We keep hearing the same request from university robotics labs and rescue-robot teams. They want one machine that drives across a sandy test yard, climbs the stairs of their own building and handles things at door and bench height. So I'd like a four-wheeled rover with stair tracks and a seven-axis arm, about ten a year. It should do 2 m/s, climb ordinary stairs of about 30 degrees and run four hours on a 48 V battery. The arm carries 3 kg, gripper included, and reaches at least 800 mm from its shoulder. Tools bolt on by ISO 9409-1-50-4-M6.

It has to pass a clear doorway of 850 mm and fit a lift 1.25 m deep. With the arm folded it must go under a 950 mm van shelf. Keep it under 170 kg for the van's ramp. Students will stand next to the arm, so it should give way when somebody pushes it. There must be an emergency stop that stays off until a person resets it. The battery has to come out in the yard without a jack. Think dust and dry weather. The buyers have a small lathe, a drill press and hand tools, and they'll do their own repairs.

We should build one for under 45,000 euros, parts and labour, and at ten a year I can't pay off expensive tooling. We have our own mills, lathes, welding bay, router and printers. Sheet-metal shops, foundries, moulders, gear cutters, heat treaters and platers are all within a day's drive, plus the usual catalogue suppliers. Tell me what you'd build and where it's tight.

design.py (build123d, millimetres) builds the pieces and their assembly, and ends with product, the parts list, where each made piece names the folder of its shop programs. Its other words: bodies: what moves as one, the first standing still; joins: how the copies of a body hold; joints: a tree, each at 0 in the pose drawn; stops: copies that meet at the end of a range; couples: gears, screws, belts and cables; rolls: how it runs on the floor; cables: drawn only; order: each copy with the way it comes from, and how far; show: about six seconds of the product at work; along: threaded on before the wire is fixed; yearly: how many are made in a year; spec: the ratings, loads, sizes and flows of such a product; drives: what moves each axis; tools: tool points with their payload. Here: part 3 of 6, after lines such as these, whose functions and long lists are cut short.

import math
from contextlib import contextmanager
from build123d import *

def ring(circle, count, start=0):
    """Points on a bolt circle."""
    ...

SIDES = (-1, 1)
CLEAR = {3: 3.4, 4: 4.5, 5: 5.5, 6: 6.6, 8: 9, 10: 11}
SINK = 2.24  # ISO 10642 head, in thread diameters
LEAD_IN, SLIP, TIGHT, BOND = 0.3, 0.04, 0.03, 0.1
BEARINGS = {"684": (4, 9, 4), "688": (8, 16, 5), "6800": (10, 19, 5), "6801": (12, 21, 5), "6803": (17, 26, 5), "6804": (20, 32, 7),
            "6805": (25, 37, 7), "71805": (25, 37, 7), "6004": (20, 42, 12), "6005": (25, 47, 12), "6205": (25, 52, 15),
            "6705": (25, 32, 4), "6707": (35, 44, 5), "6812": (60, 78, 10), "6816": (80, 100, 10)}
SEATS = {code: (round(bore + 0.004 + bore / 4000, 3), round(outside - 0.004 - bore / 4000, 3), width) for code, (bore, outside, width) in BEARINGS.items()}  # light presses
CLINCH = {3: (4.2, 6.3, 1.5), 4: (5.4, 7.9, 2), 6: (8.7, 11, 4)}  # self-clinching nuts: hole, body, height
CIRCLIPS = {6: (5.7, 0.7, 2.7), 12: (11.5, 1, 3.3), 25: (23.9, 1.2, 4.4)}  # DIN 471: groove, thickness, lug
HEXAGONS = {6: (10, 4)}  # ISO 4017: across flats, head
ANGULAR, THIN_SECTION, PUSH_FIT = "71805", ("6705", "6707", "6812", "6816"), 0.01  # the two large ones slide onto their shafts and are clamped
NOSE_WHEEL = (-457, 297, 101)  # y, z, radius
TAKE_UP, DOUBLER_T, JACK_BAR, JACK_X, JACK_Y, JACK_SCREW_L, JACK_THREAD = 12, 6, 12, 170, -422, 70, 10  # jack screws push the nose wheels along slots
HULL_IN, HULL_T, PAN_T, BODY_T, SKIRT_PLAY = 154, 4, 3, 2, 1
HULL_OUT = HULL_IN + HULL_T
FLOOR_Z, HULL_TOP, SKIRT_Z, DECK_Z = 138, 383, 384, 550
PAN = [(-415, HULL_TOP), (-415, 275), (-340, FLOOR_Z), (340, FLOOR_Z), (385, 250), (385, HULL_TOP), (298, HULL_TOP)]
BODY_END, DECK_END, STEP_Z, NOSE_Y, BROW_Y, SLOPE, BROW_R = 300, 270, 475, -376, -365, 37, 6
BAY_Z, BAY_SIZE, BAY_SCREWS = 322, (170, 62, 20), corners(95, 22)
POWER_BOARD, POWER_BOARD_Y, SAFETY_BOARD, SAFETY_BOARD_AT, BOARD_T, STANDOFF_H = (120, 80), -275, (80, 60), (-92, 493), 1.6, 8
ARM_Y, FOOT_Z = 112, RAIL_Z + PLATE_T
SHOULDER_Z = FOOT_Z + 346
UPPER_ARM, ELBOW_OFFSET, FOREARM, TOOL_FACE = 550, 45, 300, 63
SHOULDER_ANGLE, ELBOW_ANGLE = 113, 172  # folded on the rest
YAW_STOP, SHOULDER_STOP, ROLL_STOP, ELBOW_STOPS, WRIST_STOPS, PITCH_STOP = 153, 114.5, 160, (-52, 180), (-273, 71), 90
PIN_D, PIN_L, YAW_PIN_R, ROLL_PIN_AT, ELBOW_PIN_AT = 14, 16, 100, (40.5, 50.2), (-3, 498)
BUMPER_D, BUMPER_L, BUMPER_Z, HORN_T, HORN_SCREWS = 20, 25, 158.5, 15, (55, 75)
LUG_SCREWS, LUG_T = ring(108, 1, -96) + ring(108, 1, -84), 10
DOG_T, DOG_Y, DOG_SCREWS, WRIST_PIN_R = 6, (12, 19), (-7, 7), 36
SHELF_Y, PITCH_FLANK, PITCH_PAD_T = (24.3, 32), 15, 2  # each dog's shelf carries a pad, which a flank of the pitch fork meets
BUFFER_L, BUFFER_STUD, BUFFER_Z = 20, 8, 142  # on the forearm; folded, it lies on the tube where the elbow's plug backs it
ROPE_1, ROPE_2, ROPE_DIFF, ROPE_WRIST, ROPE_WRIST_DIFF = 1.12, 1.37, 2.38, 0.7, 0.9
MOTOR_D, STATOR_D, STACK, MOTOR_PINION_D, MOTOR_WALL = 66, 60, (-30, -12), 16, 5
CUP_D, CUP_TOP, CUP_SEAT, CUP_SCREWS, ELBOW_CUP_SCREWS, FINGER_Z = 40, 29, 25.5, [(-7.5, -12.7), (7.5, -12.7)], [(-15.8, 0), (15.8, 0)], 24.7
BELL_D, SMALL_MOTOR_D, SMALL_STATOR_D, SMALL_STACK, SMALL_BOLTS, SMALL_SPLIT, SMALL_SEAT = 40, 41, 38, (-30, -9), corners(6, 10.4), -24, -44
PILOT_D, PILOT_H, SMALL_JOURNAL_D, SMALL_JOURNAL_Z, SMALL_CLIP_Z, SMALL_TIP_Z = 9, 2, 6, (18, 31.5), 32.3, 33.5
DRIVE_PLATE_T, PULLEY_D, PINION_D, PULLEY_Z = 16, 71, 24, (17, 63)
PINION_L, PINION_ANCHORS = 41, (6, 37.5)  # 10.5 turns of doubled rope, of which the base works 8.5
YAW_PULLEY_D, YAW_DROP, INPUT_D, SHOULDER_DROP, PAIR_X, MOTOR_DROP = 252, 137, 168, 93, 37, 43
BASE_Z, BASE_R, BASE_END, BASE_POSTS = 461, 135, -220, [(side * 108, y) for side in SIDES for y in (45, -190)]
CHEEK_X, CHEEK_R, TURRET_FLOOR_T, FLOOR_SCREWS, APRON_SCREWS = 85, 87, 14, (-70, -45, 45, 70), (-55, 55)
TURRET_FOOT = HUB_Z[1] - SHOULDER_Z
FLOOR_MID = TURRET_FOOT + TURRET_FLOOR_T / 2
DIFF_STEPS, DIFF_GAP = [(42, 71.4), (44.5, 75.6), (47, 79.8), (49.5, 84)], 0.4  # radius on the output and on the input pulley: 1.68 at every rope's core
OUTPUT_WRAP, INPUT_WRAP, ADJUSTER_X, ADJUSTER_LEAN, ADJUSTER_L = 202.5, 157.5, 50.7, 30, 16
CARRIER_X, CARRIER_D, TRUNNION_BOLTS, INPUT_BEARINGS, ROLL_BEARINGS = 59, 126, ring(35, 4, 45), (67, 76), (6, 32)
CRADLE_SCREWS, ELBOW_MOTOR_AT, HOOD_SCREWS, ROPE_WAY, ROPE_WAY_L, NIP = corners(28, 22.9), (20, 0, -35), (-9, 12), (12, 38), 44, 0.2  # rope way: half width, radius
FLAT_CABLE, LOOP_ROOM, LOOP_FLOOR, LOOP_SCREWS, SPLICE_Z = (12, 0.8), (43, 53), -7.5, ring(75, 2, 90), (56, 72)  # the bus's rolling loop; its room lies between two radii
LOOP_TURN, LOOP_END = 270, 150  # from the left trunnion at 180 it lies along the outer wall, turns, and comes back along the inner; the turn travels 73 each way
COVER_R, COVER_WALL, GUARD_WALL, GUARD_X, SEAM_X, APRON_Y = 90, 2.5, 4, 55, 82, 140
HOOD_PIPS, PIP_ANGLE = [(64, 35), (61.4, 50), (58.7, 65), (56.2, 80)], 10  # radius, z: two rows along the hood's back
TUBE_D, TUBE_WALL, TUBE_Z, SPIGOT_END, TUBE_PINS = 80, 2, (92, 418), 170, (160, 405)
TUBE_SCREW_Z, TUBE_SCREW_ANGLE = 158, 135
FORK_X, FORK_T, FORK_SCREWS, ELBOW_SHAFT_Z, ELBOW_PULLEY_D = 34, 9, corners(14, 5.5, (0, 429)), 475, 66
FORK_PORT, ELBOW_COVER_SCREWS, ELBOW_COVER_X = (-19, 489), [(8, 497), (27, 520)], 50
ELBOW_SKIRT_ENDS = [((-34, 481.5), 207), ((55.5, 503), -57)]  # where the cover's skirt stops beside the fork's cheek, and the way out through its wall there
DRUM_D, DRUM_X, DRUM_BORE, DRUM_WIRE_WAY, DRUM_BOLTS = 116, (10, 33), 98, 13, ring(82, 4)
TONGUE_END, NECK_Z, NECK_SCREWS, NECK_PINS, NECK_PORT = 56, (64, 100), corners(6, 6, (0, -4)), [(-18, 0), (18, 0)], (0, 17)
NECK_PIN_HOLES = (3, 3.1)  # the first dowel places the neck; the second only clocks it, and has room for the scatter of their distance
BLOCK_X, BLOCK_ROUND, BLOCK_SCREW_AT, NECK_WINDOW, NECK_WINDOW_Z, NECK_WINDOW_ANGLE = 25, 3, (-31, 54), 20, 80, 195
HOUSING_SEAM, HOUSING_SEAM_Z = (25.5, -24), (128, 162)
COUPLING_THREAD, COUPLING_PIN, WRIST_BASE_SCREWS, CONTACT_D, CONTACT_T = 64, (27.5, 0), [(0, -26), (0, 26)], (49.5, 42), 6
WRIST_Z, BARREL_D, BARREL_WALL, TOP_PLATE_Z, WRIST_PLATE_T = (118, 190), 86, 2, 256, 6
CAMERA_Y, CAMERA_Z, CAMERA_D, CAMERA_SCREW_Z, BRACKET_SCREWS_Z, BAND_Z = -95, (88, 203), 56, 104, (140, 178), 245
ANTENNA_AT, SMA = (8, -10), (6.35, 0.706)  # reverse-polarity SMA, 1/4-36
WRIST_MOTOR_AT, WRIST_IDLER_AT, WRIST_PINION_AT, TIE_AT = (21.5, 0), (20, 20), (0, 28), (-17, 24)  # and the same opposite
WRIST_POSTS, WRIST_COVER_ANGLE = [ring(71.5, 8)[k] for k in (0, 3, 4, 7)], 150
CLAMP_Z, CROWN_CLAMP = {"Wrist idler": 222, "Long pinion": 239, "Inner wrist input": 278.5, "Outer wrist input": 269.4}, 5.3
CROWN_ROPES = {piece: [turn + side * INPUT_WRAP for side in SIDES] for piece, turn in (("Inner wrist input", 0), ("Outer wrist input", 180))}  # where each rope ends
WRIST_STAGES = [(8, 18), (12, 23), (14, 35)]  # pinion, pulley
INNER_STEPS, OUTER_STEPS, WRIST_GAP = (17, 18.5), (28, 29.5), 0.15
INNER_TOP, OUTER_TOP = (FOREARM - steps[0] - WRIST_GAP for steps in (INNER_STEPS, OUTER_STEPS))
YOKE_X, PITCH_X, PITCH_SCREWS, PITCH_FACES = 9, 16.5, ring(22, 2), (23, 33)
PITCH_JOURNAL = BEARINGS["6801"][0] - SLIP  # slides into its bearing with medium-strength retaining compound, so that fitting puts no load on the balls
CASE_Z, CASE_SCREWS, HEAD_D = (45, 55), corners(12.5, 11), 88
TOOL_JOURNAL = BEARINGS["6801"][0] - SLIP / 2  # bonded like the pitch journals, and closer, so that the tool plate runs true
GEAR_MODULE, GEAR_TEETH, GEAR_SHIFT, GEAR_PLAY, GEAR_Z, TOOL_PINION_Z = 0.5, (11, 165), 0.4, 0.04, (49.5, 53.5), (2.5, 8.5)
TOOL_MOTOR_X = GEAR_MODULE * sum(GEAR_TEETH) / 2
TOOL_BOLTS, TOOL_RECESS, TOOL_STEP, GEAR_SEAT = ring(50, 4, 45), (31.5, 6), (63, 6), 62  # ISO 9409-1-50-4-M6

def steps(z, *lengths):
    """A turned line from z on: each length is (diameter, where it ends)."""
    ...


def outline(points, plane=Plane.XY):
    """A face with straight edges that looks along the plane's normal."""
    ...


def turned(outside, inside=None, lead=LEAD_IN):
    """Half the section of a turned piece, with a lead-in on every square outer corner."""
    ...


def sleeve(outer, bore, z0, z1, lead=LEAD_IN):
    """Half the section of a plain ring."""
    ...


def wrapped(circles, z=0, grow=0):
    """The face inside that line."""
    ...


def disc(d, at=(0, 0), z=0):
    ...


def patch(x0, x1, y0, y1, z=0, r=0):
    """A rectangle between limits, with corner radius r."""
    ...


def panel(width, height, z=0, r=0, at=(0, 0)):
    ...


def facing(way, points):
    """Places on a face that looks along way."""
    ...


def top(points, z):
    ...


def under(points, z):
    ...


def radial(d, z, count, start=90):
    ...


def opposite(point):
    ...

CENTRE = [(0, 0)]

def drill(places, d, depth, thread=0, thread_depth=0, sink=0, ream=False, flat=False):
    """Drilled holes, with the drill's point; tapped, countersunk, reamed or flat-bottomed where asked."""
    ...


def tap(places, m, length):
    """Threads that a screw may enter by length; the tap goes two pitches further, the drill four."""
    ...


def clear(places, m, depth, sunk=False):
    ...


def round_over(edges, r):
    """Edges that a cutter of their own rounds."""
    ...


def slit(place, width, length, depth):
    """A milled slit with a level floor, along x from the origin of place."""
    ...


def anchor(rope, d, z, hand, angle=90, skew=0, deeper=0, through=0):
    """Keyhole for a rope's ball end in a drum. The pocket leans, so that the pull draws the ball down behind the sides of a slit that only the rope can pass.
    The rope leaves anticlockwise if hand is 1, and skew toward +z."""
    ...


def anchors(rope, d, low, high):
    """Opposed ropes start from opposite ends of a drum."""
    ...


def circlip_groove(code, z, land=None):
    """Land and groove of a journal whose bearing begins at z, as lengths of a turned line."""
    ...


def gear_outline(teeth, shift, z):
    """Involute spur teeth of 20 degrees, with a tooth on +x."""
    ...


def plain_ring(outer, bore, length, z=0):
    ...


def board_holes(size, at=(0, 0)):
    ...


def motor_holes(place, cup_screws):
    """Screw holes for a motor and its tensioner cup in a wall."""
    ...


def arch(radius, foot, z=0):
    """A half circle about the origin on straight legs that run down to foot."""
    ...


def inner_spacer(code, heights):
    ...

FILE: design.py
def make_turret_cover():
    """One half: the guards over both input pulleys, the shield over the motors and the round apron."""
    edge, wall = SEAM_X - 0.6, COVER_WALL
    roof = lambda drop: [(0, -98 - drop), (-45, -98 - drop), (-COVER_R, -107 - drop), (-APRON_Y - 1, -130 - drop)]
    above = lambda drop: outline([*roof(drop), (-APRON_Y - 1, 0), (0, 0)], Plane.YZ)

    def apron(inset):
        with BuildPart() as block:
            with BuildSketch(Plane.XY.offset(TURRET_FOOT)):
                with BuildLine():
                    a, b = (inset - edge, -COVER_R), (edge - inset, -COVER_R)
                    ThreePointArc(a, (0, inset - APRON_Y), b)
                    Polyline(b, (b[0], wall + inset - COVER_R), (a[0], wall + inset - COVER_R), a)
                make_face()
            extrude(amount=90)
            extrude(above(inset), edge, both=True, mode=Mode.SUBTRACT)
        return block.part

    with BuildPart() as cover:
        extrude(Plane.YZ * arch(COVER_R, TURRET_FOOT), edge, both=True)
        extrude(Plane.YZ * arch(COVER_R + 1, TURRET_FOOT), GUARD_X, both=True, mode=Mode.SUBTRACT)
        fillet([e for e in cover.edges() if abs(abs(e.center().X) - GUARD_X) < 0.01 and e.center().Z > TURRET_FOOT + 1], 2)
        extrude(Plane.YZ * arch(COVER_R - GUARD_WALL, TURRET_FOOT), edge, both=True, mode=Mode.SUBTRACT)
        extrude(panel(2 * edge, 2 * (COVER_R - wall), TURRET_FOOT), TURRET_FLOOR_T + 2, mode=Mode.SUBTRACT)
        add(apron(0))
        add(apron(wall), mode=Mode.SUBTRACT)
        extrude(outline(roof(0)[:3] + roof(wall)[2::-1], Plane.YZ), GUARD_X, both=True)
        extrude([patch(*sorted((side * (CHEEK_X - PINION_L - 1), side * GUARD_X)), -PAIR_X - PINION_D / 2 - 3, 0, -SHOULDER_DROP) for side in SIDES], -PINION_D / 2, mode=Mode.SUBTRACT)  # for the pinions
        extrude(patch(-edge, edge, -0.2, COVER_R, TURRET_FOOT), 300, mode=Mode.SUBTRACT)
        web = (patch(-CHEEK_R, -58, -108, 0) - disc(2 * CHEEK_R - 1)).faces()[0]
        extrude([Plane.YZ * Pos(0, 0, x) * web for x in (GUARD_X, -GUARD_X - wall)], wall)  # braces the guards
        middle, crest = (GUARD_X + edge) / 2, COVER_R - GUARD_WALL + 0.5
        hook = [(2.5, -2), (4, -2), (4, 9), (5, 9), (3.5, 13), (2.5, 13)]  # a pair catches in the other half; pliers squeeze it free
        extrude([outline([(middle + side * x, y) for x, y in hook], Plane.XY.offset(crest)) for side in SIDES], 2.5)
        extrude([patch(-middle - x, -middle + x, -14, y, crest - 3) for x, y in ((4.1, 0), (5.4, -8.7))], 8, mode=Mode.SUBTRACT)
        extrude(wrapped([(0, y, BUMPER_D / 2 + 0.8) for y in (-126, -118)], -140), 40, mode=Mode.SUBTRACT)  # the bump stop stands through
        for x in APRON_SCREWS:
            extrude(patch(x - 7, x + 7, -APRON_Y, -CHEEK_R, TURRET_FOOT) & apron(1).faces().sort_by(Axis.Z)[0], TURRET_FLOOR_T)
            extrude(Plane.XZ * disc(CLEAR[4], (x, FLOOR_MID), CHEEK_R), 60, mode=Mode.SUBTRACT)
            extrude(Plane.XZ * disc(8.5, (x, FLOOR_MID), CHEEK_R + 4), 60, mode=Mode.SUBTRACT)
    return cover.part


# ================================================================ differential and upper arm (z runs along the tube from the shoulder's centre)
ADJUSTER_HOLE = Rot(0, 0, 90 + INPUT_WRAP) * Pos(INPUT_D / 2, 0, ADJUSTER_X) * Rot(0, 0, -ADJUSTER_LEAN) * Rot(0, 90, 0)


def make_input_pulley():
    """The left one carries ropes on its two middle steps, the right one on the other two; the higher rope of each ends in the adjuster."""
    (inner, outer), (_, seat, width) = INPUT_BEARINGS, SEATS["6805"]
    start, ends = DIFF_STEPS[0][0] + DIFF_GAP, [r + DIFF_GAP for r, _ in DIFF_STEPS[1:]] + [outer + width]
    with BuildPart() as pulley:
        revolve(turned(steps(start, *((2 * r, end) for (_, r), end in zip(DIFF_STEPS, ends))), steps(start, (137, inner), (seat, inner + width), (33, outer), (seat, outer + width))))
        drill(top(ring(100, 10), outer + width), 25, outer + width - inner + 1)
        anchors(ROPE_2, INPUT_D, 55, CHEEK_X - PINION_ANCHORS[0])
        for (_, r), past, skew in zip(DIFF_STEPS, (12, 0), (-35, -25)):  # a step is narrower than a ball, which lies in the metal behind it
            anchor(ROPE_DIFF, INPUT_D, 53.2, 1, 90 - INPUT_WRAP - past, skew, DIFF_STEPS[2][1] - r)
        tap([ADJUSTER_HOLE * Pos(0, 0, 2)], 6, 24)
    return pulley.part


def make_differential_body():
    (rear, front), (_, seat, width) = ROLL_BEARINGS, SEATS["6816"]
    with BuildPart() as body:
        revolve(turned(steps(-18, (CARRIER_D, 22), (116, front + width)),
                       steps(-18, (2 * LOOP_ROOM[1] + 1.6, LOOP_FLOOR + 0.5), (2 * LOOP_ROOM[1], rear), (seat, rear + width), (95, front), (seat, front + width)), 0.5))
        for flat in (Plane.YZ.location, Rot(0, 0, 180) * Plane.YZ.location):
            extrude(flat * panel(80, 80, CARRIER_X), 10, mode=Mode.SUBTRACT)
            drill([flat * Pos(0, 0, CARRIER_X)], 22, 11, ream=True)
            tap([flat * p for p in top(TRUNNION_BOLTS, CARRIER_X)], 3, 11)
        tap([p for z in HOOD_SCREWS for p in radial(CARRIER_D, z, 2)], 3, 6)
        tap(top(LUG_SCREWS, front + width), 3, 6)
    return body.part


def make_roll_lug():  # the output pulley's stop pin meets its flanks
    with BuildPart() as lug:
        with BuildSketch():
            Circle(57.5)
            Circle(45, mode=Mode.SUBTRACT)
            for side in SIDES:
                add(Rot(0, 0, side * ROLL_STOP) * panel(200, 200, at=(side * (100 - PIN_D / 2), 0)), mode=Mode.SUBTRACT)
        extrude(amount=LUG_T)
        clear(top(LUG_SCREWS, LUG_T), 3, LUG_T)
    return lug.part


def make_roll_spacer():
    return inner_spacer("6816", ROLL_BEARINGS)


def make_trunnion():
    with BuildPart() as trunnion:
        revolve(turned(steps(CARRIER_X - 5, (22 - SLIP, CARRIER_X), (43, CARRIER_X + 4), (28.5, INPUT_BEARINGS[0]), (SEATS["6805"][0], CHEEK_X + 8)), steps(CARRIER_X - 5, (16, CHEEK_X + 8))))
        clear(under(TRUNNION_BOLTS, CARRIER_X), 3, 4)
    return trunnion.part


def make_output_pulley():
    """Stepped output of the differential, with the roll journal behind and the tube's spigot in front, which backs the tube where the bump stops meet it."""
    start, ends = ROLL_BEARINGS[0] + NIP, [r + DIFF_GAP for _, r in DIFF_STEPS[1:]] + [TUBE_Z[0]]
    with BuildPart() as pulley:
        revolve(turned(steps(start, (BEARINGS["6816"][0] - PUSH_FIT, ROLL_BEARINGS[1] + 10), *((2 * r, end) for (r, _), end in zip(DIFF_STEPS, ends)), (TUBE_D - 2 * TUBE_WALL - BOND, SPIGOT_END)),
                       steps(start, (64, 24), (72, SPIGOT_END))))
        with BuildSketch(Plane.XY.offset(start)):
            SlotArc(Edge.make_circle(ROPE_WAY[1] - 7, start_angle=-18, end_angle=18), 14)  # way for the elbow's ropes over their whole walk
        extrude(amount=ROPE_WAY_L, mode=Mode.SUBTRACT)
        tap(under(CRADLE_SCREWS, start), 3, 7)
        for (r, z), (below, _), (turn, hand) in zip(DIFF_STEPS, DIFF_STEPS[:1] + DIFF_STEPS, ((0, 1), (180, 1), (180, -1), (0, -1))):
            anchor(ROPE_DIFF, 2 * r, z + ROPE_DIFF / 2, hand, turn - hand * OUTPUT_WRAP, deeper=r - below)  # deep enough for the lower step to hold the ball too
        seat, z = ROLL_PIN_AT
        drill(radial(2 * DIFF_STEPS[0][0], z, 1), PIN_D + 0.5, DIFF_STEPS[0][0] - seat, flat=True)
        tap(radial(2 * seat, z, 1), 5, 5)
        drill(radial(TUBE_D - 2 * TUBE_WALL, TUBE_PINS[0], 1, 0), 3, 4, ream=True)
        tap(radial(TUBE_D - 2 * TUBE_WALL, TUBE_SCREW_Z, 2, TUBE_SCREW_ANGLE), 3, 3)
    return pulley.part


def make_motor_cradle():  # clamps the roll bearings and carries the elbow's motor on two legs, with the ropes between them
    (x, _, z), (half, reach) = ELBOW_MOTOR_AT, ROPE_WAY
    with BuildPart() as cradle:
        with BuildSketch() as flange:
            Circle(LOOP_ROOM[0])
            add([disc(64) & patch(-40, x, -40, 40), disc(2 * reach + 2) & patch(0, 40, -half, half)], mode=Mode.SUBTRACT)
            fillet([v for v in flange.vertices() if abs(v.Y) > 1 and 31 < math.hypot(v.X, v.Y) < 42], 2.7)
        extrude(amount=ROLL_BEARINGS[0])
        extrude([patch(x, x + MOTOR_WALL, *span) for span in ((-33, -half), (half, 33))], z - 20)
        clear(top(CRADLE_SCREWS, ROLL_BEARINGS[0]), 3, ROLL_BEARINGS[0])
        tap(top(LOOP_SCREWS, ROLL_BEARINGS[0]), 3, ROLL_BEARINGS[0])
        motor_holes(Pos(ELBOW_MOTOR_AT) * Plane.YZ.location, ELBOW_CUP_SCREWS)
    return cradle.part

def make_cable_drum():  # inner wall and floor of the rolling loop's room; the flat cable is folded down through its slot and glued there
    (inner, outer), (width, thickness), wall = LOOP_ROOM, FLAT_CABLE, 1.3
    with BuildPart() as drum:
        revolve(turned(steps(LOOP_FLOOR - 2, (2 * outer + 0.6, LOOP_FLOOR), (2 * inner, 0)), steps(LOOP_FLOOR - 2, (2 * (inner - wall), 0)), 0))
        extrude([panel(10, 10, at=at) for at in LOOP_SCREWS], -3)
        extrude([disc(CLEAR[3], at) for at in LOOP_SCREWS], -3, mode=Mode.SUBTRACT)
        extrude(Rot(0, 0, LOOP_END) * panel(thickness + 0.4, width + 1, LOOP_FLOOR, at=(inner + thickness, 0)), -2, mode=Mode.SUBTRACT)
    return drum.part


def make_splice_cup():  # the round bus cable is spliced to the flat one in it, and potted
    (start, end), (width, thickness) = SPLICE_Z, FLAT_CABLE
    with BuildPart() as cup:
        revolve(turned(steps(start, (15.8, end)), steps(start, (0, start + 2), (13.4, end))))
        extrude(panel(thickness + 0.4, width + 1, start), 2, mode=Mode.SUBTRACT)
    return cup.part


def hood(outside, inside, screw_z, pips=()):
    """A cover of the differential: a shell round the roll axis, cut back to clear the input pulleys."""
    with BuildPart() as shell:
        with BuildSketch(Plane.XZ):
            with BuildLine():
                Spline(outside)
                Polyline(outside[-1], *inside, outside[0])
            make_face()
        revolve()
        for r, z in pips:
            with Locations([(*ring(2 * r - 1, 1, 90 + side * PIP_ANGLE)[0], z) for side in SIDES]):
                Sphere(2)
        for side in SIDES:
            extrude(Plane.YZ * disc(2 * COVER_R + 4, z=side * 41), side * 40, mode=Mode.SUBTRACT)
        extrude(Plane.XZ * disc(CLEAR[3], (0, screw_z)), 70, both=True, mode=Mode.SUBTRACT)
        extrude([place * disc(7) for place in radial(CARRIER_D + 5, screw_z, 2)], 3, mode=Mode.SUBTRACT)
    return shell.part


def make_shoulder_hood():
    seat = CARRIER_D / 2 + 0.1
    collar = [(54, 129), (54, 142), (51, 145), (45, 145), (45, 142), (50, 142)]
    return hood([(66, 2), (65.9, 12), (65.4, 24), (60.5, 55), (54.6, 92), (52.5, 127)], [*collar, (50, 127), (52.2, 92), (58.4, 52), (seat, 23), (seat, 2)], HOOD_SCREWS[1], HOOD_PIPS)


def make_tail_hood():
    seat = CARRIER_D / 2 + 0.1
    return hood([(66, 1.6), (65.4, -20), (62.8, -40), (56.5, -57), (44, -67.5), (22, -73.4), (0, -74.5)],
                [(0, -72), (26, -70.4), (42, -65.5), (52.5, -58), (57.5, -49), (seat, -19), (seat, 1.6)], HOOD_SCREWS[0])


def make_collar_ring():
    """Closes the hood round the tube."""
    with BuildPart() as collar:
        revolve(turned(steps(141, (90 - 0.2, 145), (93, 147)), steps(141, (TUBE_D + 1.5, 147))))
    return collar.part


def make_arm_tube():
    with BuildPart() as tube:
        revolve(sleeve(TUBE_D, TUBE_D - 2 * TUBE_WALL, *TUBE_Z, 0))
        drill([p for z in TUBE_PINS for p in radial(TUBE_D, z, 1, 0)], 3, 4, ream=True)  # pins clock it while the epoxy sets
        clear(radial(TUBE_D, TUBE_SCREW_Z, 2, TUBE_SCREW_ANGLE), 3, TUBE_WALL)
    return tube.part


# ================================================================ elbow
def make_elbow_plug():
    with BuildPart() as plug:
        with BuildSketch(Plane.XY.offset(TUBE_Z[1])):
            Circle(TUBE_D / 2)
            Rectangle(2 * FORK_X, TUBE_D + 2, mode=Mode.INTERSECT)
        extrude(amount=22)
        extrude(disc(TUBE_D - 2 * TUBE_WALL - BOND, z=TUBE_Z[1]), -25)
        extrude(wrapped([(0, -14, 21), (0, 14, 21)], TUBE_Z[1]), 30, both=True, mode=Mode.SUBTRACT)
        tap([p for s in SIDES for p in facing((s, 0, 0), [(s * FORK_X, y, z) for y, z in FORK_SCREWS])], 4, 7)
        drill(radial(TUBE_D - 2 * TUBE_WALL, TUBE_PINS[1], 1, 0), 3, 8, ream=True)
    return plug.part


def fork_outline(elbow_r):
    return [(-18, TUBE_Z[1] + 3, 3), (18, TUBE_Z[1] + 3, 3), (ELBOW_OFFSET, UPPER_ARM, elbow_r), (-13, 485, 20)]


def fork_cheek(hand):
    """hand 1 is the right one; the left one is its mirror image."""
    flip = lambda points: [(hand * x, y) for x, y in points]
    with BuildPart() as cheek:
        extrude(wrapped(fork_outline(26)) if hand > 0 else wrapped([(-x, y, r) for x, y, r in fork_outline(26)[::-1]]), FORK_T)
        extrude([disc(28, (hand * ELBOW_OFFSET, UPPER_ARM)), disc(18, *flip([FORK_PORT]))], FORK_T, mode=Mode.SUBTRACT)
        extrude(disc(SEATS["6804"][1], (hand * ELBOW_OFFSET, UPPER_ARM)), SEATS["6804"][2], mode=Mode.SUBTRACT)
        clear(top(FORK_SCREWS + [(0, ELBOW_SHAFT_Z)], FORK_T), 4, FORK_T, sunk=True)
        tap(top(flip(ELBOW_COVER_SCREWS), FORK_T), 3, FORK_T)
        tap(top(flip([ELBOW_PIN_AT]), FORK_T), 5, FORK_T)
    return cheek.part


def make_right_fork_cheek():
    return fork_cheek(1)


def make_left_fork_cheek():
    return fork_cheek(-1)


def make_right_elbow_cover():
    rim = [(-9, 494, 29), (ELBOW_OFFSET, UPPER_ARM, 46)]
    height = ELBOW_COVER_X - FORK_X
    with BuildPart() as cover:
        loft([wrapped(rim, z, grow) for z, grow in ((1.5, 0), (FORK_T + 1, 0), (height - 2, -2.5), (height, -7))], ruled=True)
        loft([wrapped(rim, z, grow) for z, grow in ((1.5, -2), (FORK_T + 0.5, -2), (height - 3.2, -4), (height - 2, -7.5))], ruled=True, mode=Mode.SUBTRACT)
        with BuildSketch():  # a gap for the cheek, with the skirt ended square on both sides
            add(wrapped(fork_outline(26), grow=0.3))
            add([Pos(at) * Rot(0, 0, out) * panel(8, 8, at=(0, -4 * side)) for side, (at, out) in zip(SIDES, ELBOW_SKIRT_ENDS)])
        extrude(amount=FORK_T + 0.2, mode=Mode.SUBTRACT)
        extrude([disc(10, at, FORK_T) for at in ELBOW_COVER_SCREWS], height - FORK_T - 1)
        extrude([disc(6.4, at, FORK_T + 3) for at in ELBOW_COVER_SCREWS], height, mode=Mode.SUBTRACT)
        extrude([disc(CLEAR[3], at) for at in ELBOW_COVER_SCREWS], height, mode=Mode.SUBTRACT)
        extrude(Pos(ELBOW_OFFSET, UPPER_ARM) * radial(82, 6, 1, 135)[0] * disc(5.5), 10, mode=Mode.SUBTRACT)  # camera lead
    return cover.part


def make_left_elbow_cover():
    with BuildPart() as cover:
        mirror(make_right_elbow_cover(), Plane.YZ)
    return cover.part


def make_elbow_shaft():
    with BuildPart() as shaft:
        revolve(turned(steps(-FORK_X, (10, FORK_X))))
        tap(top(CENTRE, FORK_X) + under(CENTRE, -FORK_X), 4, 7)
    return shaft.part


def make_elbow_pinion():
    _, seat, width = SEATS["6800"]
    with BuildPart() as pinion:
        revolve(turned(steps(0.5, (ELBOW_PULLEY_D, DRUM_X[0] - 1), (PINION_D, DRUM_X[1])),
                       steps(0.5, (seat, 0.5 + width), (16, 1.5 + width), (12, DRUM_X[1] - width - 1), (16, DRUM_X[1] - width), (seat, DRUM_X[1]))))
        drill(under(ring(45, 6), 0.5), 14, 11)
        anchor(ROPE_1, ELBOW_PULLEY_D, 6.8, -1)
        anchor(ROPE_2, PINION_D, 16, 1)
    return pinion.part


def make_elbow_drum():
    inner, outer = DRUM_X
    with BuildPart() as drum:
        revolve(turned(steps(inner, (DRUM_D, outer), (23.5, FORK_X), (SEATS["6804"][0], FORK_X + 7)), steps(inner, (DRUM_BORE, outer - 5), (DRUM_WIRE_WAY, FORK_X + 7))))
        clear(top(DRUM_BOLTS, outer), 4, 5, sunk=True)
        anchor(ROPE_2, DRUM_D, outer - 5, -1)
    return drum.part


def make_cable_bush():  # lines the left drum's journal, which turns round the bus
    seat = DRUM_X[1] - 5
    with BuildPart() as bush:
        revolve(turned(steps(seat - 1, (16, seat), (DRUM_WIRE_WAY - BOND, FORK_X + 7)), steps(seat - 1, (11, FORK_X + 7)), 0.2))
    return bush.part


def make_elbow_hub():
    """The web between the drums; its tongue carries the forearm."""
    axis, half = (ELBOW_OFFSET, 0), DRUM_X[0]
    with BuildPart() as hub:
        with BuildSketch() as web:
            add([wrapped([(*axis, 52), (30, TONGUE_END, 0)]), patch(-18, 30, 16, TONGUE_END)])
            fillet(web.vertices().sort_by_distance((-4, 16, 0))[0], 9)
        extrude(amount=half, both=True)
        extrude(disc(DRUM_BORE - 0.15, axis), half + 2, both=True)  # spigots for the drums
        extrude(disc(66, axis), half + 2, both=True, mode=Mode.SUBTRACT)
        tap(top([(ELBOW_OFFSET + x, y) for x, y in DRUM_BOLTS], half + 2), 4, 2 * half + 4)
        tap(facing((0, 1, 0), [(y, TONGUE_END, x) for x, y in NECK_SCREWS]), 4, 12)
        drill(facing((0, 1, 0), [(NECK_PORT[1], TONGUE_END, 0)]), 12, 48)  # wire way
    return hub.part


BLOCK_SCREWS = [facing((side, 0, 0), [(side * BLOCK_X, *BLOCK_SCREW_AT)])[0] for side in SIDES]


def make_elbow_block():
    with BuildPart() as block:
        with BuildSketch(Plane.YZ) as side:
            add(wrapped([(-15, 6, 0), (28, 6, 0), (28, NECK_Z[0], 0), (-34, NECK_Z[0] - 13, 13), (-39, 38, 8)]))
            add(disc(DRUM_D + 5, (ELBOW_OFFSET, 0)), mode=Mode.SUBTRACT)
        extrude(amount=BLOCK_X, both=True)
        rims = [edge for k in (0, -1) for edge in block.edges().group_by(Axis.X)[k]]
        round_over([edge for edge in rims if math.hypot(edge.center().Y - ELBOW_OFFSET, edge.center().Z) > DRUM_D / 2 + 8], BLOCK_ROUND)  # all but those that face the drums
        extrude(panel(2 * DRUM_X[0] + 0.2, 120), 34, mode=Mode.SUBTRACT)  # clears the pulleys when the elbow bends back
        extrude(patch(-DRUM_X[0] - 0.1, DRUM_X[0] + 0.1, -27, 60, r=8.5), TONGUE_END, mode=Mode.SUBTRACT)
        clear(top(NECK_SCREWS, NECK_Z[0]), 4, NECK_Z[0] - TONGUE_END)
        drill(top([NECK_PORT], NECK_Z[0]), 12, 9)
        drill(top(NECK_PINS, NECK_Z[0]), 3, 6, ream=True)
        tap(BLOCK_SCREWS, 4, 6)
    return block.part


# ================================================================ forearm and wrist (z runs along the forearm from the elbow)
def make_forearm_neck():
    low, high = NECK_Z
    with BuildPart() as neck:
        revolve(turned(steps(low, (56, high - 4), (62, high)), steps(low, (0, low + 5), (48, high - CONTACT_T), (CONTACT_D[0], high))))
        clear(under(NECK_SCREWS, low), 4, 5)
        drill(under([NECK_PORT], low), 12, 6)
        for at, d in zip(NECK_PINS, NECK_PIN_HOLES):
            drill(under([at], low), d, 7, ream=True)
        drill(radial(56, NECK_WINDOW_Z, 1, NECK_WINDOW_ANGLE), NECK_WINDOW, 7)
        drill(top([COUPLING_PIN], high), 3.1, 2.5, flat=True)
    return neck.part


def make_coupling_ring():
    joint = NECK_Z[1]
    with BuildPart() as nut:
        revolve(turned(steps(joint - 8, (72, joint + 10)), steps(joint - 8, (56.4, joint - 4), (COUPLING_THREAD - 1.1, joint - 0.5), (COUPLING_THREAD, joint + 10))))
    return nut.part


def make_wrist_base():
    joint = NECK_Z[1]
    with BuildPart() as base:
        revolve(turned(steps(joint, (COUPLING_THREAD, joint + 9), (62, joint + 12), (68, WRIST_Z[0])), steps(joint, (CONTACT_D[1], joint + CONTACT_T), (38, WRIST_Z[0]))))
        clear(under(WRIST_BASE_SCREWS, joint), 4, WRIST_Z[0] - joint)
        drill(under(WRIST_BASE_SCREWS, joint), 7.5, 10, flat=True)
        drill(under([COUPLING_PIN], joint), 3, 7, ream=True)
    return base.part


BUFFER_Y = 2 * ELBOW_OFFSET - TUBE_D / 2 - BUFFER_L


def make_wrist_housing():
    (low, high), x = WRIST_Z, WRIST_MOTOR_AT[0]
    with BuildPart() as housing:
        extrude(wrapped([(x, 0, 22.5), (0, 1, 33), (-x, 0, 22.5), (0, -1, 33)], low), high - low)
        extrude(wrapped([(side * x, 0, SMALL_MOTOR_D / 2 + 0.3) for side in SIDES], low + 3), high - low, mode=Mode.SUBTRACT)
        extrude(wrapped([(x - 3, 0, 11), (0, 1, 18), (3 - x, 0, 11), (0, -1, 18)], low), 3, mode=Mode.SUBTRACT)  # room for both plugs
        tap(under(WRIST_BASE_SCREWS, low) + top(opposite(TIE_AT), high), 4, 9)
        tap(facing((0, -1, 0), [(0, -34, z) for z in BRACKET_SCREWS_Z]), 4, 7)
        for x, y in ((side * HOUSING_SEAM[0], HOUSING_SEAM[1]) for side in SIDES):
            slit(Plane((x, y, HOUSING_SEAM_Z[0]), (0, 0, 1), (x, y, 0)).location, 1, HOUSING_SEAM_Z[1] - HOUSING_SEAM_Z[0], 1)
        drill(radial(2 * 34, BUFFER_Z, 1), BUMPER_D + 2, 34 - BUFFER_Y, flat=True)  # seat of the elbow's buffer
        tap(radial(2 * BUFFER_Y, BUFFER_Z, 1), 6, BUFFER_STUD + 2)
    return housing.part


def shaft_seats(places):
    """Seats for the bearings of the wrist's idlers and long pinions."""
    drill(places, 7, WRIST_PLATE_T + 0.5)
    extrude([place * disc(SEATS["684"][1]) for place in places], -SEATS["684"][2], mode=Mode.SUBTRACT)


WRIST_SHAFTS = opposite(WRIST_IDLER_AT) + opposite(WRIST_PINION_AT)
WRIST_MOTOR_SCREWS = [p for x, y in SMALL_BOLTS for p in opposite((WRIST_MOTOR_AT[0] + x, y))]
WRIST_PIN_AT = ring(2 * WRIST_PIN_R, 1, sum(WRIST_STOPS) / 2 - 90)[0]
DECK_1 = WRIST_Z[1] + WRIST_PLATE_T  # upper face of the motor plate
WRIST_PLATE_D = BARREL_D - 2 * BARREL_WALL
WRIST_COVER_SCREWS_Z = (WRIST_Z[1] + WRIST_PLATE_T / 2, TOP_PLATE_Z + WRIST_PLATE_T / 2)
WRIST_COVER_SEATS = [radial(BARREL_D - 1.6, z, 1, WRIST_COVER_ANGLE)[0] for z in WRIST_COVER_SCREWS_Z]  # sunk, so that the gear case clears the heads at the pitch stops


def make_wrist_motor_plate():
    with BuildPart() as plate:
        revolve(sleeve(WRIST_PLATE_D, 24, WRIST_Z[1], DECK_1))
        shaft_seats(top(WRIST_SHAFTS, DECK_1))
        drill(top(opposite(WRIST_MOTOR_AT), DECK_1), PILOT_D, WRIST_PLATE_T + 2, ream=True)
        clear(top(WRIST_MOTOR_SCREWS, DECK_1), 3, WRIST_PLATE_T, sunk=True)
        clear(top(opposite(TIE_AT), DECK_1), 4, WRIST_PLATE_T)
        tap(top(WRIST_POSTS, DECK_1), 4, WRIST_PLATE_T)
        tap(radial(WRIST_PLATE_D, WRIST_COVER_SCREWS_Z[0], 2, WRIST_COVER_ANGLE), 3, 5)
    return plate.part


def make_wrist_top_plate():
    end = TOP_PLATE_Z + WRIST_PLATE_T
    with BuildPart() as plate:
        revolve(turned(steps(TOP_PLATE_Z, (WRIST_PLATE_D, end)), steps(TOP_PLATE_Z, (41, TOP_PLATE_Z + 1), (SEATS["6707"][1], end))))
        shaft_seats(under(WRIST_SHAFTS, TOP_PLATE_Z))
        clear(top(WRIST_POSTS, end), 4, WRIST_PLATE_T)
        drill(top(WRIST_POSTS, end), 7.5, 1.5, flat=True)
        drill(top([WRIST_PIN_AT], end), 4, WRIST_PLATE_T + 2, ream=True)
        tap(radial(WRIST_PLATE_D, WRIST_COVER_SCREWS_Z[1], 2, WRIST_COVER_ANGLE), 3, 5)
    return plate.part


def make_wrist_post():
    return plain_ring(8, CLEAR[4], TOP_PLATE_Z - DECK_1, DECK_1)


def make_wrist_cover():
    """One half of the barrel; it comes off sideways to lay the ropes bare."""
    with BuildPart() as cover:
        revolve(sleeve(BARREL_D, WRIST_PLATE_D, WRIST_Z[1], TOP_PLATE_Z + WRIST_PLATE_T))
        extrude(patch(-0.3, BARREL_D, -BARREL_D, BARREL_D), FOREARM, mode=Mode.SUBTRACT)
        extrude([seat * disc(CLEAR[3]) for seat in WRIST_COVER_SEATS], -3, mode=Mode.SUBTRACT)
        extrude([seat * disc(7) for seat in WRIST_COVER_SEATS], 1, mode=Mode.SUBTRACT)
    return cover.part


def make_yoke_boss():
    with BuildPart() as boss:
        revolve(turned(steps(WRIST_Z[1], (24 - SLIP, DECK_1), (26, 221)), steps(WRIST_Z[1], (SEATS["6801"][1], 202), (18, 216), (SEATS["6801"][1], 221))))
    return boss.part


def wrist_pinion_section(stock=0):
    start, end = SMALL_JOURNAL_Z
    return turned(steps(PILOT_H + 0.5, (WRIST_STAGES[0][0], start), (SMALL_JOURNAL_D + 2 * stock, end), (CIRCLIPS[SMALL_JOURNAL_D][0], SMALL_CLIP_Z), (SMALL_JOURNAL_D + 2 * stock, SMALL_TIP_Z)))


def make_wrist_motor_pinion():  # inner half of a split pinion, with the hardened, ground raceway of its clutch
    with BuildPart() as pinion:
        revolve(wrist_pinion_section())
        drill(under(CENTRE, PILOT_H + 0.5), 4.03, 9, ream=True)
        anchor(ROPE_WRIST, WRIST_STAGES[0][0], 7, 1, through=0.8)  # the ball rests on the motor's shaft
    return pinion.part


def make_wrist_pinion_sleeve():  # the outer half: turned on by a pin spanner it tightens the ropes, and its clutch holds them
    (start, end), d = SMALL_JOURNAL_Z, 15
    with BuildPart() as half:
        revolve(turned(steps(start + 0.2, (d, end)), steps(start + 0.2, (10 - TIGHT, end - 1), (7, end))))
        drill(radial(d, end - 4, 4, 45), 2, 1.4)  # spanner holes
        anchor(ROPE_WRIST, d, start + 2.5, -1, skew=-35)
    return half.part


def rope_clamp(place, reach):
    """Thread of a set screw that bears on the ferrule in a rope's hole, reach under the surface."""
    drill([place], 2.5, reach + 0.6, 3, reach - 0.2)


def wrist_shaft(clamp, ends, *drums):
    """The two ropes of a stage start from opposite ends of each drum. At the clamp one is drawn taut through a ferrule in a cross hole."""
    with BuildPart() as shaft:
        revolve(turned(steps(DECK_1 - 4, (SEATS["684"][0], DECK_1), (5.5, DECK_1 + 1), *drums, (5.5, TOP_PLATE_Z), (SEATS["684"][0], TOP_PLATE_Z + 4))))
        across = lambda z: next(d for d, end in drums if z < end)
        for k, z in enumerate(ends):
            anchor(ROPE_WRIST, across(z), z, (-1) ** k)
        drill(radial(across(clamp), clamp, 1, 0), 2, across(clamp) + 1)
        rope_clamp(radial(across(clamp), clamp, 1)[0], across(clamp) / 2)
    return shaft.part


def make_wrist_idler():
    return wrist_shaft(CLAMP_Z["Wrist idler"], (198.7, 207.8, 211), (WRIST_STAGES[0][1], 209.5), (WRIST_STAGES[1][0], TOP_PLATE_Z - 1))


def make_long_pinion():
    return wrist_shaft(CLAMP_Z["Long pinion"], (212.2, 218.8, 224, 253), (WRIST_STAGES[2][0], 210.5), (WRIST_STAGES[1][1], 220.5), (WRIST_STAGES[2][0], TOP_PLATE_Z - 1))


def crown_clamps(piece, radii):
    """Each of a wrist input's two ropes is drawn taut down through a ferrule of its own, under a set screw."""
    for angle in CROWN_ROPES[piece]:
        drill(top(ring(2 * (radii[1] - CROWN_CLAMP), 1, angle), FOREARM - radii[0] - WRIST_GAP), 2, 8.5)
        rope_clamp(radial(2 * radii[1], CLAMP_Z[piece], 1, angle)[0], CROWN_CLAMP)


def crown(radii):
    """The two steps at the top of a wrist input pulley."""
    return [(2 * r, FOREARM - r - WRIST_GAP) for r in radii[::-1]]


def make_inner_wrist_input():
    with BuildPart() as pulley:
        revolve(turned(steps(223, (SEATS["6705"][0], OUTER_TOP), (27, 276), *crown(INNER_STEPS)),
                       steps(223, (SEATS["6801"][1], 228), (18, INNER_TOP - 5), (SEATS["6801"][1], INNER_TOP)), 0.15))
        crown_clamps("Inner wrist input", INNER_STEPS)
    return pulley.part


def make_inner_input_drum():
    with BuildPart() as drum:
        revolve(turned(steps(223, (WRIST_STAGES[2][1], 237), (27.2, 238)), steps(223, (25 + SLIP, 238))))
        anchors(ROPE_WRIST, WRIST_STAGES[2][1], 225, 235)
    return drum.part


def make_outer_wrist_input():
    with BuildPart() as pulley:
        revolve(turned(steps(238, (WRIST_STAGES[2][1], TOP_PLATE_Z + WRIST_PLATE_T), (37.5, 267), *crown(OUTER_STEPS)),
                       steps(238, (SEATS["6705"][1], 242), (30, OUTER_TOP - 4), (SEATS["6705"][1], OUTER_TOP)), 0.15))
        crown_clamps("Outer wrist input", OUTER_STEPS)
        anchors(ROPE_WRIST, WRIST_STAGES[2][1], 243.5, 253)
    return pulley.part


def make_wrist_yoke():
    _, seat, width = SEATS["6801"]
    with BuildPart() as yoke:
        revolve(turned(steps(DECK_1 - 2, *circlip_groove("6801", DECK_1 + 1), (SEATS["6801"][0], INNER_TOP), (14.5, FOREARM - 16), (32, FOREARM + 14)), steps(DECK_1 - 2, (7, FOREARM + 14))))
        for flat in (Pos(0, 0, FOREARM) * Rot(0, 0, turn) * Plane.YZ.location for turn in (0, 180)):
            extrude(flat * panel(40, 40, YOKE_X), 10, mode=Mode.SUBTRACT)
            extrude(flat * disc(seat, z=YOKE_X), -width, mode=Mode.SUBTRACT)
        drill(facing((1, 0, 0), [(YOKE_X, 0, FOREARM)]), 18, 2 * YOKE_X)
        for half in (Rot(0, 0, 0), Rot(0, 0, 180)):
            extrude(half * patch(-DOG_T / 2 - 0.1, DOG_T / 2 + 0.1, *DOG_Y, FOREARM), 16, both=True, mode=Mode.SUBTRACT)  # keys a dog
            tap([half * p for p in facing((0, 1, 0), [(0, DOG_Y[0], FOREARM + z) for z in DOG_SCREWS])], 3, 9)
    return yoke.part


def dog(*finger):
    (root, back), (near, far), shelf = DOG_Y, SHELF_Y, -PITCH_FLANK - PITCH_PAD_T
    with BuildPart() as part:
        extrude(outline([(root, 11), (root, -16), (18.7, -16), (20.2, -18.5), (20.2, -26), (far, -26), *finger, (far, shelf), (near, shelf), (near, -13), (back, -10.5), (back, 11)]), DOG_T)
        clear(facing((1, 0, 0), [(back, z, DOG_T / 2) for z in DOG_SCREWS]), 3, back - root)
    return part.part


def make_stop_dog():  # stops the pitch one way; its finger reaches down to the roll's pin in the top plate
    return dog((SHELF_Y[1], -35), (39, -35), (39, -24))


def make_pitch_dog():  # stops the pitch the other way
    return dog()


def make_pitch_pad():  # 90 Shore A
    with BuildPart() as pad:
        extrude(patch(-DOG_T / 2, DOG_T / 2, SHELF_Y[0] + 0.2, SHELF_Y[1]), PITCH_PAD_T)
    return pad.part


# The pitch body: z runs from the wrist's centre to the tool face
def make_pitch_fork():
    _, seat, width = SEATS["6801"]
    with BuildPart() as fork:
        extrude(Plane.YZ * wrapped([(PITCH_FLANK, CASE_Z[0], 0), (-PITCH_FLANK, CASE_Z[0], 0), (0, 0, PITCH_FLANK)]), PITCH_X, both=True)
        extrude(panel(2 * YOKE_X + 2, 40, 25), -45, mode=Mode.SUBTRACT)
        drill(top(CENTRE, CASE_Z[0]), 19, 21)
        extrude(disc(seat, z=CASE_Z[0]), -2 * width - 6, mode=Mode.SUBTRACT)
        for side in SIDES:
            drill(facing((side, 0, 0), [(side * PITCH_X, 0, 0)]), 14, 9, ream=True)
            tap(facing((side, 0, 0), [(side * PITCH_X, y, z) for y, z in PITCH_SCREWS]), 3, 7.2)
        tap(top(CASE_SCREWS, CASE_Z[0]), 3, 7)
    return fork.part


def pitch_pulley(radii, face):
    """Output pulley of the wrist's differential; its hollow stub is a journal of the pitch axis."""
    with BuildPart() as pulley:
        revolve(turned(steps(4, (PITCH_JOURNAL, YOKE_X), (14 - SLIP, PITCH_X), (28, radii[0] + WRIST_GAP), (2 * radii[0], radii[1] + WRIST_GAP), (2 * radii[1], face)), steps(4, (7, face)), 0.15))
        clear(top(PITCH_SCREWS, face), 3, face - PITCH_X, sunk=True)
        for hand, skew in ((1, -25), (-1, -15)):  # the first comes out on the lower step
            anchor(ROPE_WRIST_DIFF, 2 * radii[1], face - 1.8, hand, 90 - hand * INPUT_WRAP, skew)
    return pulley.part


def make_small_pitch_pulley():
    return pitch_pulley(INNER_STEPS, PITCH_FACES[0])


def make_large_pitch_pulley():
    return pitch_pulley(OUTER_STEPS, PITCH_FACES[1])


TOOL_MOTOR_SCREWS = sorted((TOOL_MOTOR_X + y, x) for x, y in SMALL_BOLTS)


def make_gear_case():
    low, high = CASE_Z
    with BuildPart() as case:
        extrude(wrapped([(0, 0, HEAD_D / 2), (TOOL_MOTOR_X, 0, SMALL_MOTOR_D / 2)], low), high - low)
        extrude(disc(HEAD_D - 3.5, z=low + 4), high, mode=Mode.SUBTRACT)
        drill(top(CENTRE, low + 4), 18, 5)
        extrude(disc(PILOT_D, (TOOL_MOTOR_X, 0), low), high - low - 1, mode=Mode.SUBTRACT)  # blind, so that no grit reaches the pinion
        clear(top(CASE_SCREWS + TOOL_MOTOR_SCREWS[:2], low + 4), 3, 4, sunk=True)
        clear(top(TOOL_MOTOR_SCREWS[2:], high), 3, high - low, sunk=True)
    return case.part


def make_tool_spacer():  # between the outer rings of the tool's bearings
    return plain_ring(20.9, 18, 6)


def make_tool_plate():
    """Lid of the gear case: its holes are blind, and a step dips into the case as a greased labyrinth."""
    with BuildPart() as plate:
        revolve(turned(steps(26, *circlip_groove("6801", CASE_Z[0] - 16, TOOL_JOURNAL), (TOOL_JOURNAL, CASE_Z[0]), (14.5, GEAR_Z[0]), (GEAR_SEAT + 2 * TIGHT, GEAR_Z[1]),
                             (GEAR_SEAT + 6, CASE_Z[1] - 1), (HEAD_D - 4, CASE_Z[1] + 0.3), (HEAD_D, TOOL_FACE - TOOL_STEP[1]), (TOOL_STEP[0] - SLIP / 2, TOOL_FACE)),
                       steps(26, (6, TOOL_FACE - TOOL_RECESS[1]), (TOOL_RECESS[0], TOOL_FACE))))
        drill(top(TOOL_BOLTS, TOOL_FACE), 5, 9.7, 6, 8, flat=True)
        drill(top([(25, 0)], TOOL_FACE), 6, 7.5, ream=True)
    return plate.part


GEAR_BORE = [(GEAR_SEAT / 2 + r, z) for r, z in ((LEAD_IN, GEAR_Z[0]), (0, GEAR_Z[0] + LEAD_IN), (0, GEAR_Z[1] - LEAD_IN), (LEAD_IN, GEAR_Z[1]))]


def make_tool_gear():
    with BuildPart() as gear:
        extrude(gear_outline(GEAR_TEETH[1], -GEAR_SHIFT, GEAR_Z[0]), GEAR_Z[1] - GEAR_Z[0])
        revolve(turned(GEAR_BORE, lead=0), mode=Mode.SUBTRACT)
    return gear.part


def make_tool_pinion():
    with BuildPart() as pinion:
        extrude(gear_outline(GEAR_TEETH[0], GEAR_SHIFT, TOOL_PINION_Z[0]), TOOL_PINION_Z[1] - TOOL_PINION_Z[0])
        extrude(disc(3), 10, mode=Mode.SUBTRACT)
    return pinion.part


# ================================================================ camera
def make_camera_bracket():
    seat = CAMERA_Y + CAMERA_D / 2
    with BuildPart() as bracket:
        side = [(-30, WRIST_Z[0] + 2), (-30, BAND_Z + 8.5), (-45, BAND_Z + 8.5), (-45, BAND_Z - 6), (seat, CAMERA_Z[1] - 6), (seat, CAMERA_Z[0] + 4), (seat + 8, CAMERA_Z[0] + 4), (seat + 8, WRIST_Z[0] + 2)]
        extrude(outline(side, Plane.YZ), 14, both=True)
        extrude([patch(s * 10 - 4, s * 10 + 4, -50, -20, BAND_Z - 2) for s in SIDES], 20, mode=Mode.SUBTRACT)  # tongue under the band
        extrude(disc(66, (0, -1), WRIST_Z[0]), 100, mode=Mode.SUBTRACT)
        extrude(disc(BARREL_D, z=WRIST_Z[1] - 0.5), 100, mode=Mode.SUBTRACT)
        extrude([Plane.XZ * disc(CLEAR[4], (0, z)) for z in BRACKET_SCREWS_Z] + [Plane.XZ * disc(CLEAR[6], (0, CAMERA_SCREW_Z))], -seat, mode=Mode.SUBTRACT)
        extrude([Plane.XZ * disc(8, (0, z), 39) for z in BRACKET_SCREWS_Z], 40, mode=Mode.SUBTRACT)
    return bracket.part


def make_band_clamp():
    loop = [(0, 0, BARREL_D / 2), (-6, -44.9, 0.1), (6, -44.9, 0.1)]
    with BuildPart() as clamp:
        extrude(wrapped(loop, grow=0.8), 9)
        extrude(wrapped(loop), 9, mode=Mode.SUBTRACT)
        extrude(Plane.YZ * disc(8, (-49.3, 4.5)), 11, both=True)  # worm
    return clamp.part


def make_camera():
    rear, front = CAMERA_Z
    with BuildPart() as camera:
        extrude(panel(CAMERA_D, CAMERA_D, rear, 21), front - rear)
        fillet(camera.edges().group_by(Axis.Z)[-1], 7)
        extrude(disc(32, z=front), -5, mode=Mode.SUBTRACT)  # lens
        extrude(patch(-1.5, 1.5, -CAMERA_D / 2, 1.5 - CAMERA_D / 2, rear), front - rear - 22, mode=Mode.SUBTRACT)
        tap(facing((0, 1, 0), [(0, CAMERA_D / 2, CAMERA_SCREW_Z)]), 6, 8)
    return camera.part


def make_camera_back():
    with BuildPart() as back:
        extrude(panel(CAMERA_D - 5, CAMERA_D - 5, CAMERA_Z[0], 19), -2)
        extrude(panel(16, 13, CAMERA_Z[0] - 2, 1, (-6, 10)), -4)
        extrude(disc(SMA[0], ANTENNA_AT, CAMERA_Z[0] - 2), -6)
    return back.part


def make_antenna():
    with BuildPart() as antenna:
        extrude(disc(11), -20)
        extrude(disc(SMA[0]), -7, mode=Mode.SUBTRACT)
        rod = Plane((0, 0, -14), z_dir=(math.cos(math.radians(20)), -math.sin(math.radians(20)), 0))
        loft([rod * disc(9), rod * disc(7, z=90)])
    return antenna.part


# ================================================================ standard parts
def bearing_ring(code, outer):
    bore, outside, width = BEARINGS[code]
    split = bore + 0.32 * (outside - bore) + 0.1 * outer
    balls = [(split, 2 - 0.02 * outer), (split + 4, width - 2 + 0.02 * outer)] if code == ANGULAR else []
    track = steps(0, *balls, (split, width))
    with BuildPart() as race:
        revolve(turned(steps(0, (outside, width)), track, 0.2) if outer else turned(track, steps(0, (bore, width)), 0.2))
    return race.part


def screw(kind, m, length):
    key = {"Cap": {3: 2.5, 4: 3, 5: 4, 6: 5, 8: 6, 10: 8}}.get(kind, {3: 2, 4: 2.5, 5: 3, 6: 4, 8: 5, 10: 6})[m]
    if kind == "Cap":  # ISO 4762
        r, height = {3: 5.5, 4: 7, 5: 8.5, 6: 10, 8: 13, 10: 16}[m] / 2, m
        head = [(m / 2, 0), (r, 0), (r, 0.9 * m), (r - 0.1 * m, m)]
    elif kind == "Button":  # ISO 7380
        r, height = {3: 5.7, 4: 7.6, 5: 9.5, 6: 10.5, 8: 14, 10: 17.5}[m] / 2, 0.55 * m
        head = [(m / 2, 0), (r, 0), (r, 0.15 * height), (0.85 * r, 0.55 * height), (0.5 * r, height)]
    elif kind in ("Set", "Hexagon"):  # ISO 4026, ISO 4017
        key, height, head = m / 2, 0, [(m / 2, 0)]
    else:  # ISO 10642
        r, height = SINK * m / 2, 0
        head = [(m / 2, m / 2 - r), (r, 0)]
    with BuildPart() as part:
        revolve(outline([(0, -length), (m / 2, -length), *head, (0, height)], Plane.XZ))
        if kind == "Hexagon":
            extrude(outline(ring(HEXAGONS[m][0] / math.cos(math.pi / 6), 6)), HEXAGONS[m][1])
        else:
            extrude(outline(ring(key / math.cos(math.pi / 6), 6), Plane.XY.offset(height)), -0.4 * m, mode=Mode.SUBTRACT)
    return part.part


def clinch_nut(m):
    shank, body, height = CLINCH[m]
    with BuildPart() as nut:
        revolve(turned(steps(-0.9, (shank, 0), (body, height)), steps(-0.9, (m, height)), 0))
    return nut.part


def circlip(shaft):
    groove, thickness, lug = CIRCLIPS[shaft]
    with BuildPart() as clip:
        with BuildSketch(Plane.XY.offset(-0.05)):
            add(disc(groove + lug, (0, -0.15 * lug)))
            with Locations([(side * (lug / 2 + 0.2), (groove + lug) / 2 - 0.3) for side in SIDES]):
                Circle(lug / 2)
                Circle(0.85, mode=Mode.SUBTRACT)
            add([disc(groove), patch(-0.4, 0.4, 0, groove)], mode=Mode.SUBTRACT)
        extrude(amount=-thickness)
    return clip.part


def make_standoff():
    with BuildPart() as standoff:
        revolve(sleeve(4.2, 3, 0, STANDOFF_H, 0))
    return standoff.part


def make_shim():
    with BuildPart() as shim:
        revolve(sleeve(12.8, 10.1, 0, 1, 0))
    return shim.part


def dowel_pin(d, length):
    with BuildPart() as pin:
        revolve(turned(steps(0, (d, length)), lead=d / 10))
    return pin.part


# ================================================================ where everything goes, in the order of assembly
# Screws in metal get medium thread locker. Round seats are glued with retaining compound, the arm's tube with epoxy.
# The motors' encoders count from the stops: after a power cut each joint is run gently onto one, and the tool plate is set by its dowel hole.
# The arm is switched off with the elbow on its rest and the forearm on its buffer.
PLACES, BODIES, JOINS, JOINTS, END_STOPS, COUPLES, DRIVES, CABLES, ORDER = {}, {"hull": []}, [], [], [], [], [], [], []
BENCHES = [ORDER]
UP, DOWN = (0, 0, 1), (0, 0, -1)
LENGTHWISE = Rot(0, 0, 90)

OUTWARD = {1: Plane.YZ.location, -1: Rot(0, 0, 180) * Plane.YZ.location}  # z points out to that side, y up
HAND = {-1: "left", 1: "right"}
BASE = Pos(0, ARM_Y, 0)
SHOULDER = Pos(0, ARM_Y, SHOULDER_Z)
UPPER = SHOULDER * Rot(SHOULDER_ANGLE, 0, 0)
ELBOW = UPPER * Pos(0, ELBOW_OFFSET, UPPER_ARM) * Rot(-ELBOW_ANGLE, 0, 0)
FORE = ELBOW * Pos(0, -ELBOW_OFFSET, 0)
WRIST = FORE * Pos(0, 0, FOREARM)
BAY = Pos(0, PAN[0][0] + PAN_T, BAY_Z) * Rot(90, 0, 0)
BOW = Pos(0, *PAN[1]) * Rot(math.degrees(math.atan2(PAN[1][1] - PAN[2][1], PAN[1][0] - PAN[2][0])), 0, 0)
SLOPED = Pos(0, BROW_Y, DECK_Z) * Rot(SLOPE, 0, 0)
REARWARD = Rot(0, 0, 180) * Rot(90, 0, 0)
JACKS = {side: Pos(side * (HULL_OUT + DOUBLER_T + JACK_BAR / 2), JACK_Y, NOSE_WHEEL[1]) * REARWARD for side in SIDES}
BACKPLATE = BASE * Pos(0, BASE_END - 2, 0) * REARWARD


def lift(z):
    return Pos(0, 0, z)


def point(place, x=0, y=0, z=0):
    return [round(v, 4) for v in (place * Pos(x, y, z)).position]


def way(place, direction=UP):
    return [round(v, 6) for v in (place * Pos(*direction)).position - place.position]


def name_copy(piece, place, body):
    PLACES.setdefault(piece, []).append(place)
    BODIES.setdefault(body, []).append(f"{piece}-{len(PLACES[piece])}")
    return BODIES[body][-1]


def put(copies, direction, travel):
    BENCHES[-1].append({"put": copies, "from": direction, "travel": travel} if BENCHES[-1] else {"put": copies})


def by_way_of(*moves):
    """Gives the last step a way of several moves, from its place outward."""
    BENCHES[-1][-1] = {"put": BENCHES[-1][-1]["put"], "path": list(moves)}


def fit(piece, place, body="hull", come=UP, travel=150, **joins):
    """Puts a copy in from its own direction come; press=, glue=, weld= and so on name what it is joined to."""
    copy = name_copy(piece, place, body)
    put([copy], way(place, come), travel)
    JOINS.extend([copy, other, how] for how, others in joins.items() for other in ([others] if isinstance(others, str) else others))
    return copy


def lay(piece, place, body, how="wound"):
    copy = name_copy(piece, place, body)
    BENCHES[-1].append({"put": [copy], "in_place": how})
    return copy


def screws(kind, m, length, frame, places, body="hull", recess=2):
    rows = {}
    for place in places:
        rows.setdefault(tuple(way(frame * place)), []).append(name_copy(f"{kind} screw M{m}x{length}", frame * place, body))
    for direction, copies in rows.items():
        put(copies, list(direction), length + recess)


def nuts(m, frame, places, sheet):
    """Self-clinching nuts, pressed into one face of a sheet."""
    copies = [name_copy(f"Clinch nut M{m}", frame * place, "hull") for place in places]
    put(copies, way(frame * places[0]), 8)
    JOINS.extend([copy, sheet, "press"] for copy in copies)


def bearing(code, place, housing, outer_body, inner_body, come=UP, shaft=None):
    """Presses a bearing into its housing or onto its shaft; gives its inner and outer ring."""
    outer, inner = name_copy(f"Bearing {code} outer ring", place, outer_body), name_copy(f"Bearing {code} inner ring", place, inner_body)
    put([outer, inner], way(place, come), 120)
    JOINS.extend([race, seat, "press"] for race, seat in ((outer, housing), (inner, shaft)) if seat)
    return inner, outer


def bearings(code, frame, heights, housing, outer_body, inner_body, spacer=None):
    """One bearing from each end of a housing, with the spacer (piece, place) between their inner rings; gives those rings."""
    first, _ = bearing(code, frame * lift(heights[0]), housing, outer_body, inner_body, DOWN)
    if spacer:
        fit(*spacer, inner_body)
    return [first, bearing(code, frame * lift(heights[1]), housing, outer_body, inner_body)[0]]


@contextmanager
def bench(name, direction, travel):
    """What is fitted inside is built aside, then put in as one."""
    BENCHES.append([])
    yield
    group = {"group": name, "steps": BENCHES.pop()}
    first = not BENCHES[-1]
    BENCHES[-1].extend([group, {"put": ["@" + name]} if first else {"put": ["@" + name], "from": list(direction), "travel": travel}])


def hinge(name, on, moves, place, limits=None):
    JOINTS.append({"name": name, "type": "hinge", "on": on, "moves": moves, "at": point(place), "axis": way(place), **({"range": list(limits)} if limits else {})})


def end_stop(joint, at, moving, fixed):
    END_STOPS.append({"joint": joint, "at": at, "between": [moving, fixed]})


def belt(follows, drive, follower, driver, band, **more):
    COUPLES.append({"follows": follows, "drive": drive, "between": [follower, driver], "belt": band, **more})


def on(body, frame, *points):
    return [(body, point(frame, *p)) for p in points]


def cable(d, route, finish="black rubber"):
    spots = [Vector(p) for _, p in route]
    runs = [(b - a).normalized() for a, b in zip(spots, spots[1:])]
    ways = [(a + b).normalized() for a, b in zip(runs[:1] + runs, runs + runs[-1:])]
    CABLES.append({"d": d, "finish": finish, "through": [[body, p, [round(v, 3) for v in w]] for (body, p), w in zip(route, ways)]})


def crossing_ropes(d, levels, frame, about_z, carrier, about_x, first_wrap=OUTPUT_WRAP):
    """Opposed wire ropes of a differential, from the pulley that turns about z to the one that turns about x; a level is their two radii."""
    wrap = lambda angle: ring(2, 16)[:round(angle / 22.5) + 1]
    for hand, radii in zip(SIDES, levels):
        x, z = (r + d / 2 for r in radii)
        path = [(x * c, hand * x * s, z) for c, s in wrap(first_wrap)[::-1]] + [(x, -hand * z * s, z * c) for c, s in wrap(INPUT_WRAP)[1:]]
        cable(d, on(about_z, frame, path[0]) + on(carrier, frame, *path[1:-1]) + on(about_x, frame, path[-1]), "stainless steel")


def from_above(side, y):
    """The last step lies inside the hull: it comes down between the rails, then moves out to its side."""
    step = BENCHES[-1].pop()
    start = Vector(step["from"]) * step["travel"]
    BENCHES[-1].append({"put": step["put"], "path": [list(start), [-side * (70 - abs(start.X)), 0, 0], [0, round(-0.6 * y), 300]]})


def panel_device(piece, place, grip):
    fit(piece, place, travel=40)
    fit("Panel nut", place * lift(-grip - 4), come=DOWN, travel=32)


def circuit_board(piece, size, place, sheet):
    for at in board_holes(size):
        fit("Standoff", place * Pos(at), come=DOWN, travel=12, press=sheet)
    fit(piece, place * lift(STANDOFF_H), travel=70)
    screws("Button", 3, 6, place, top(board_holes(size), STANDOFF_H + BOARD_T))
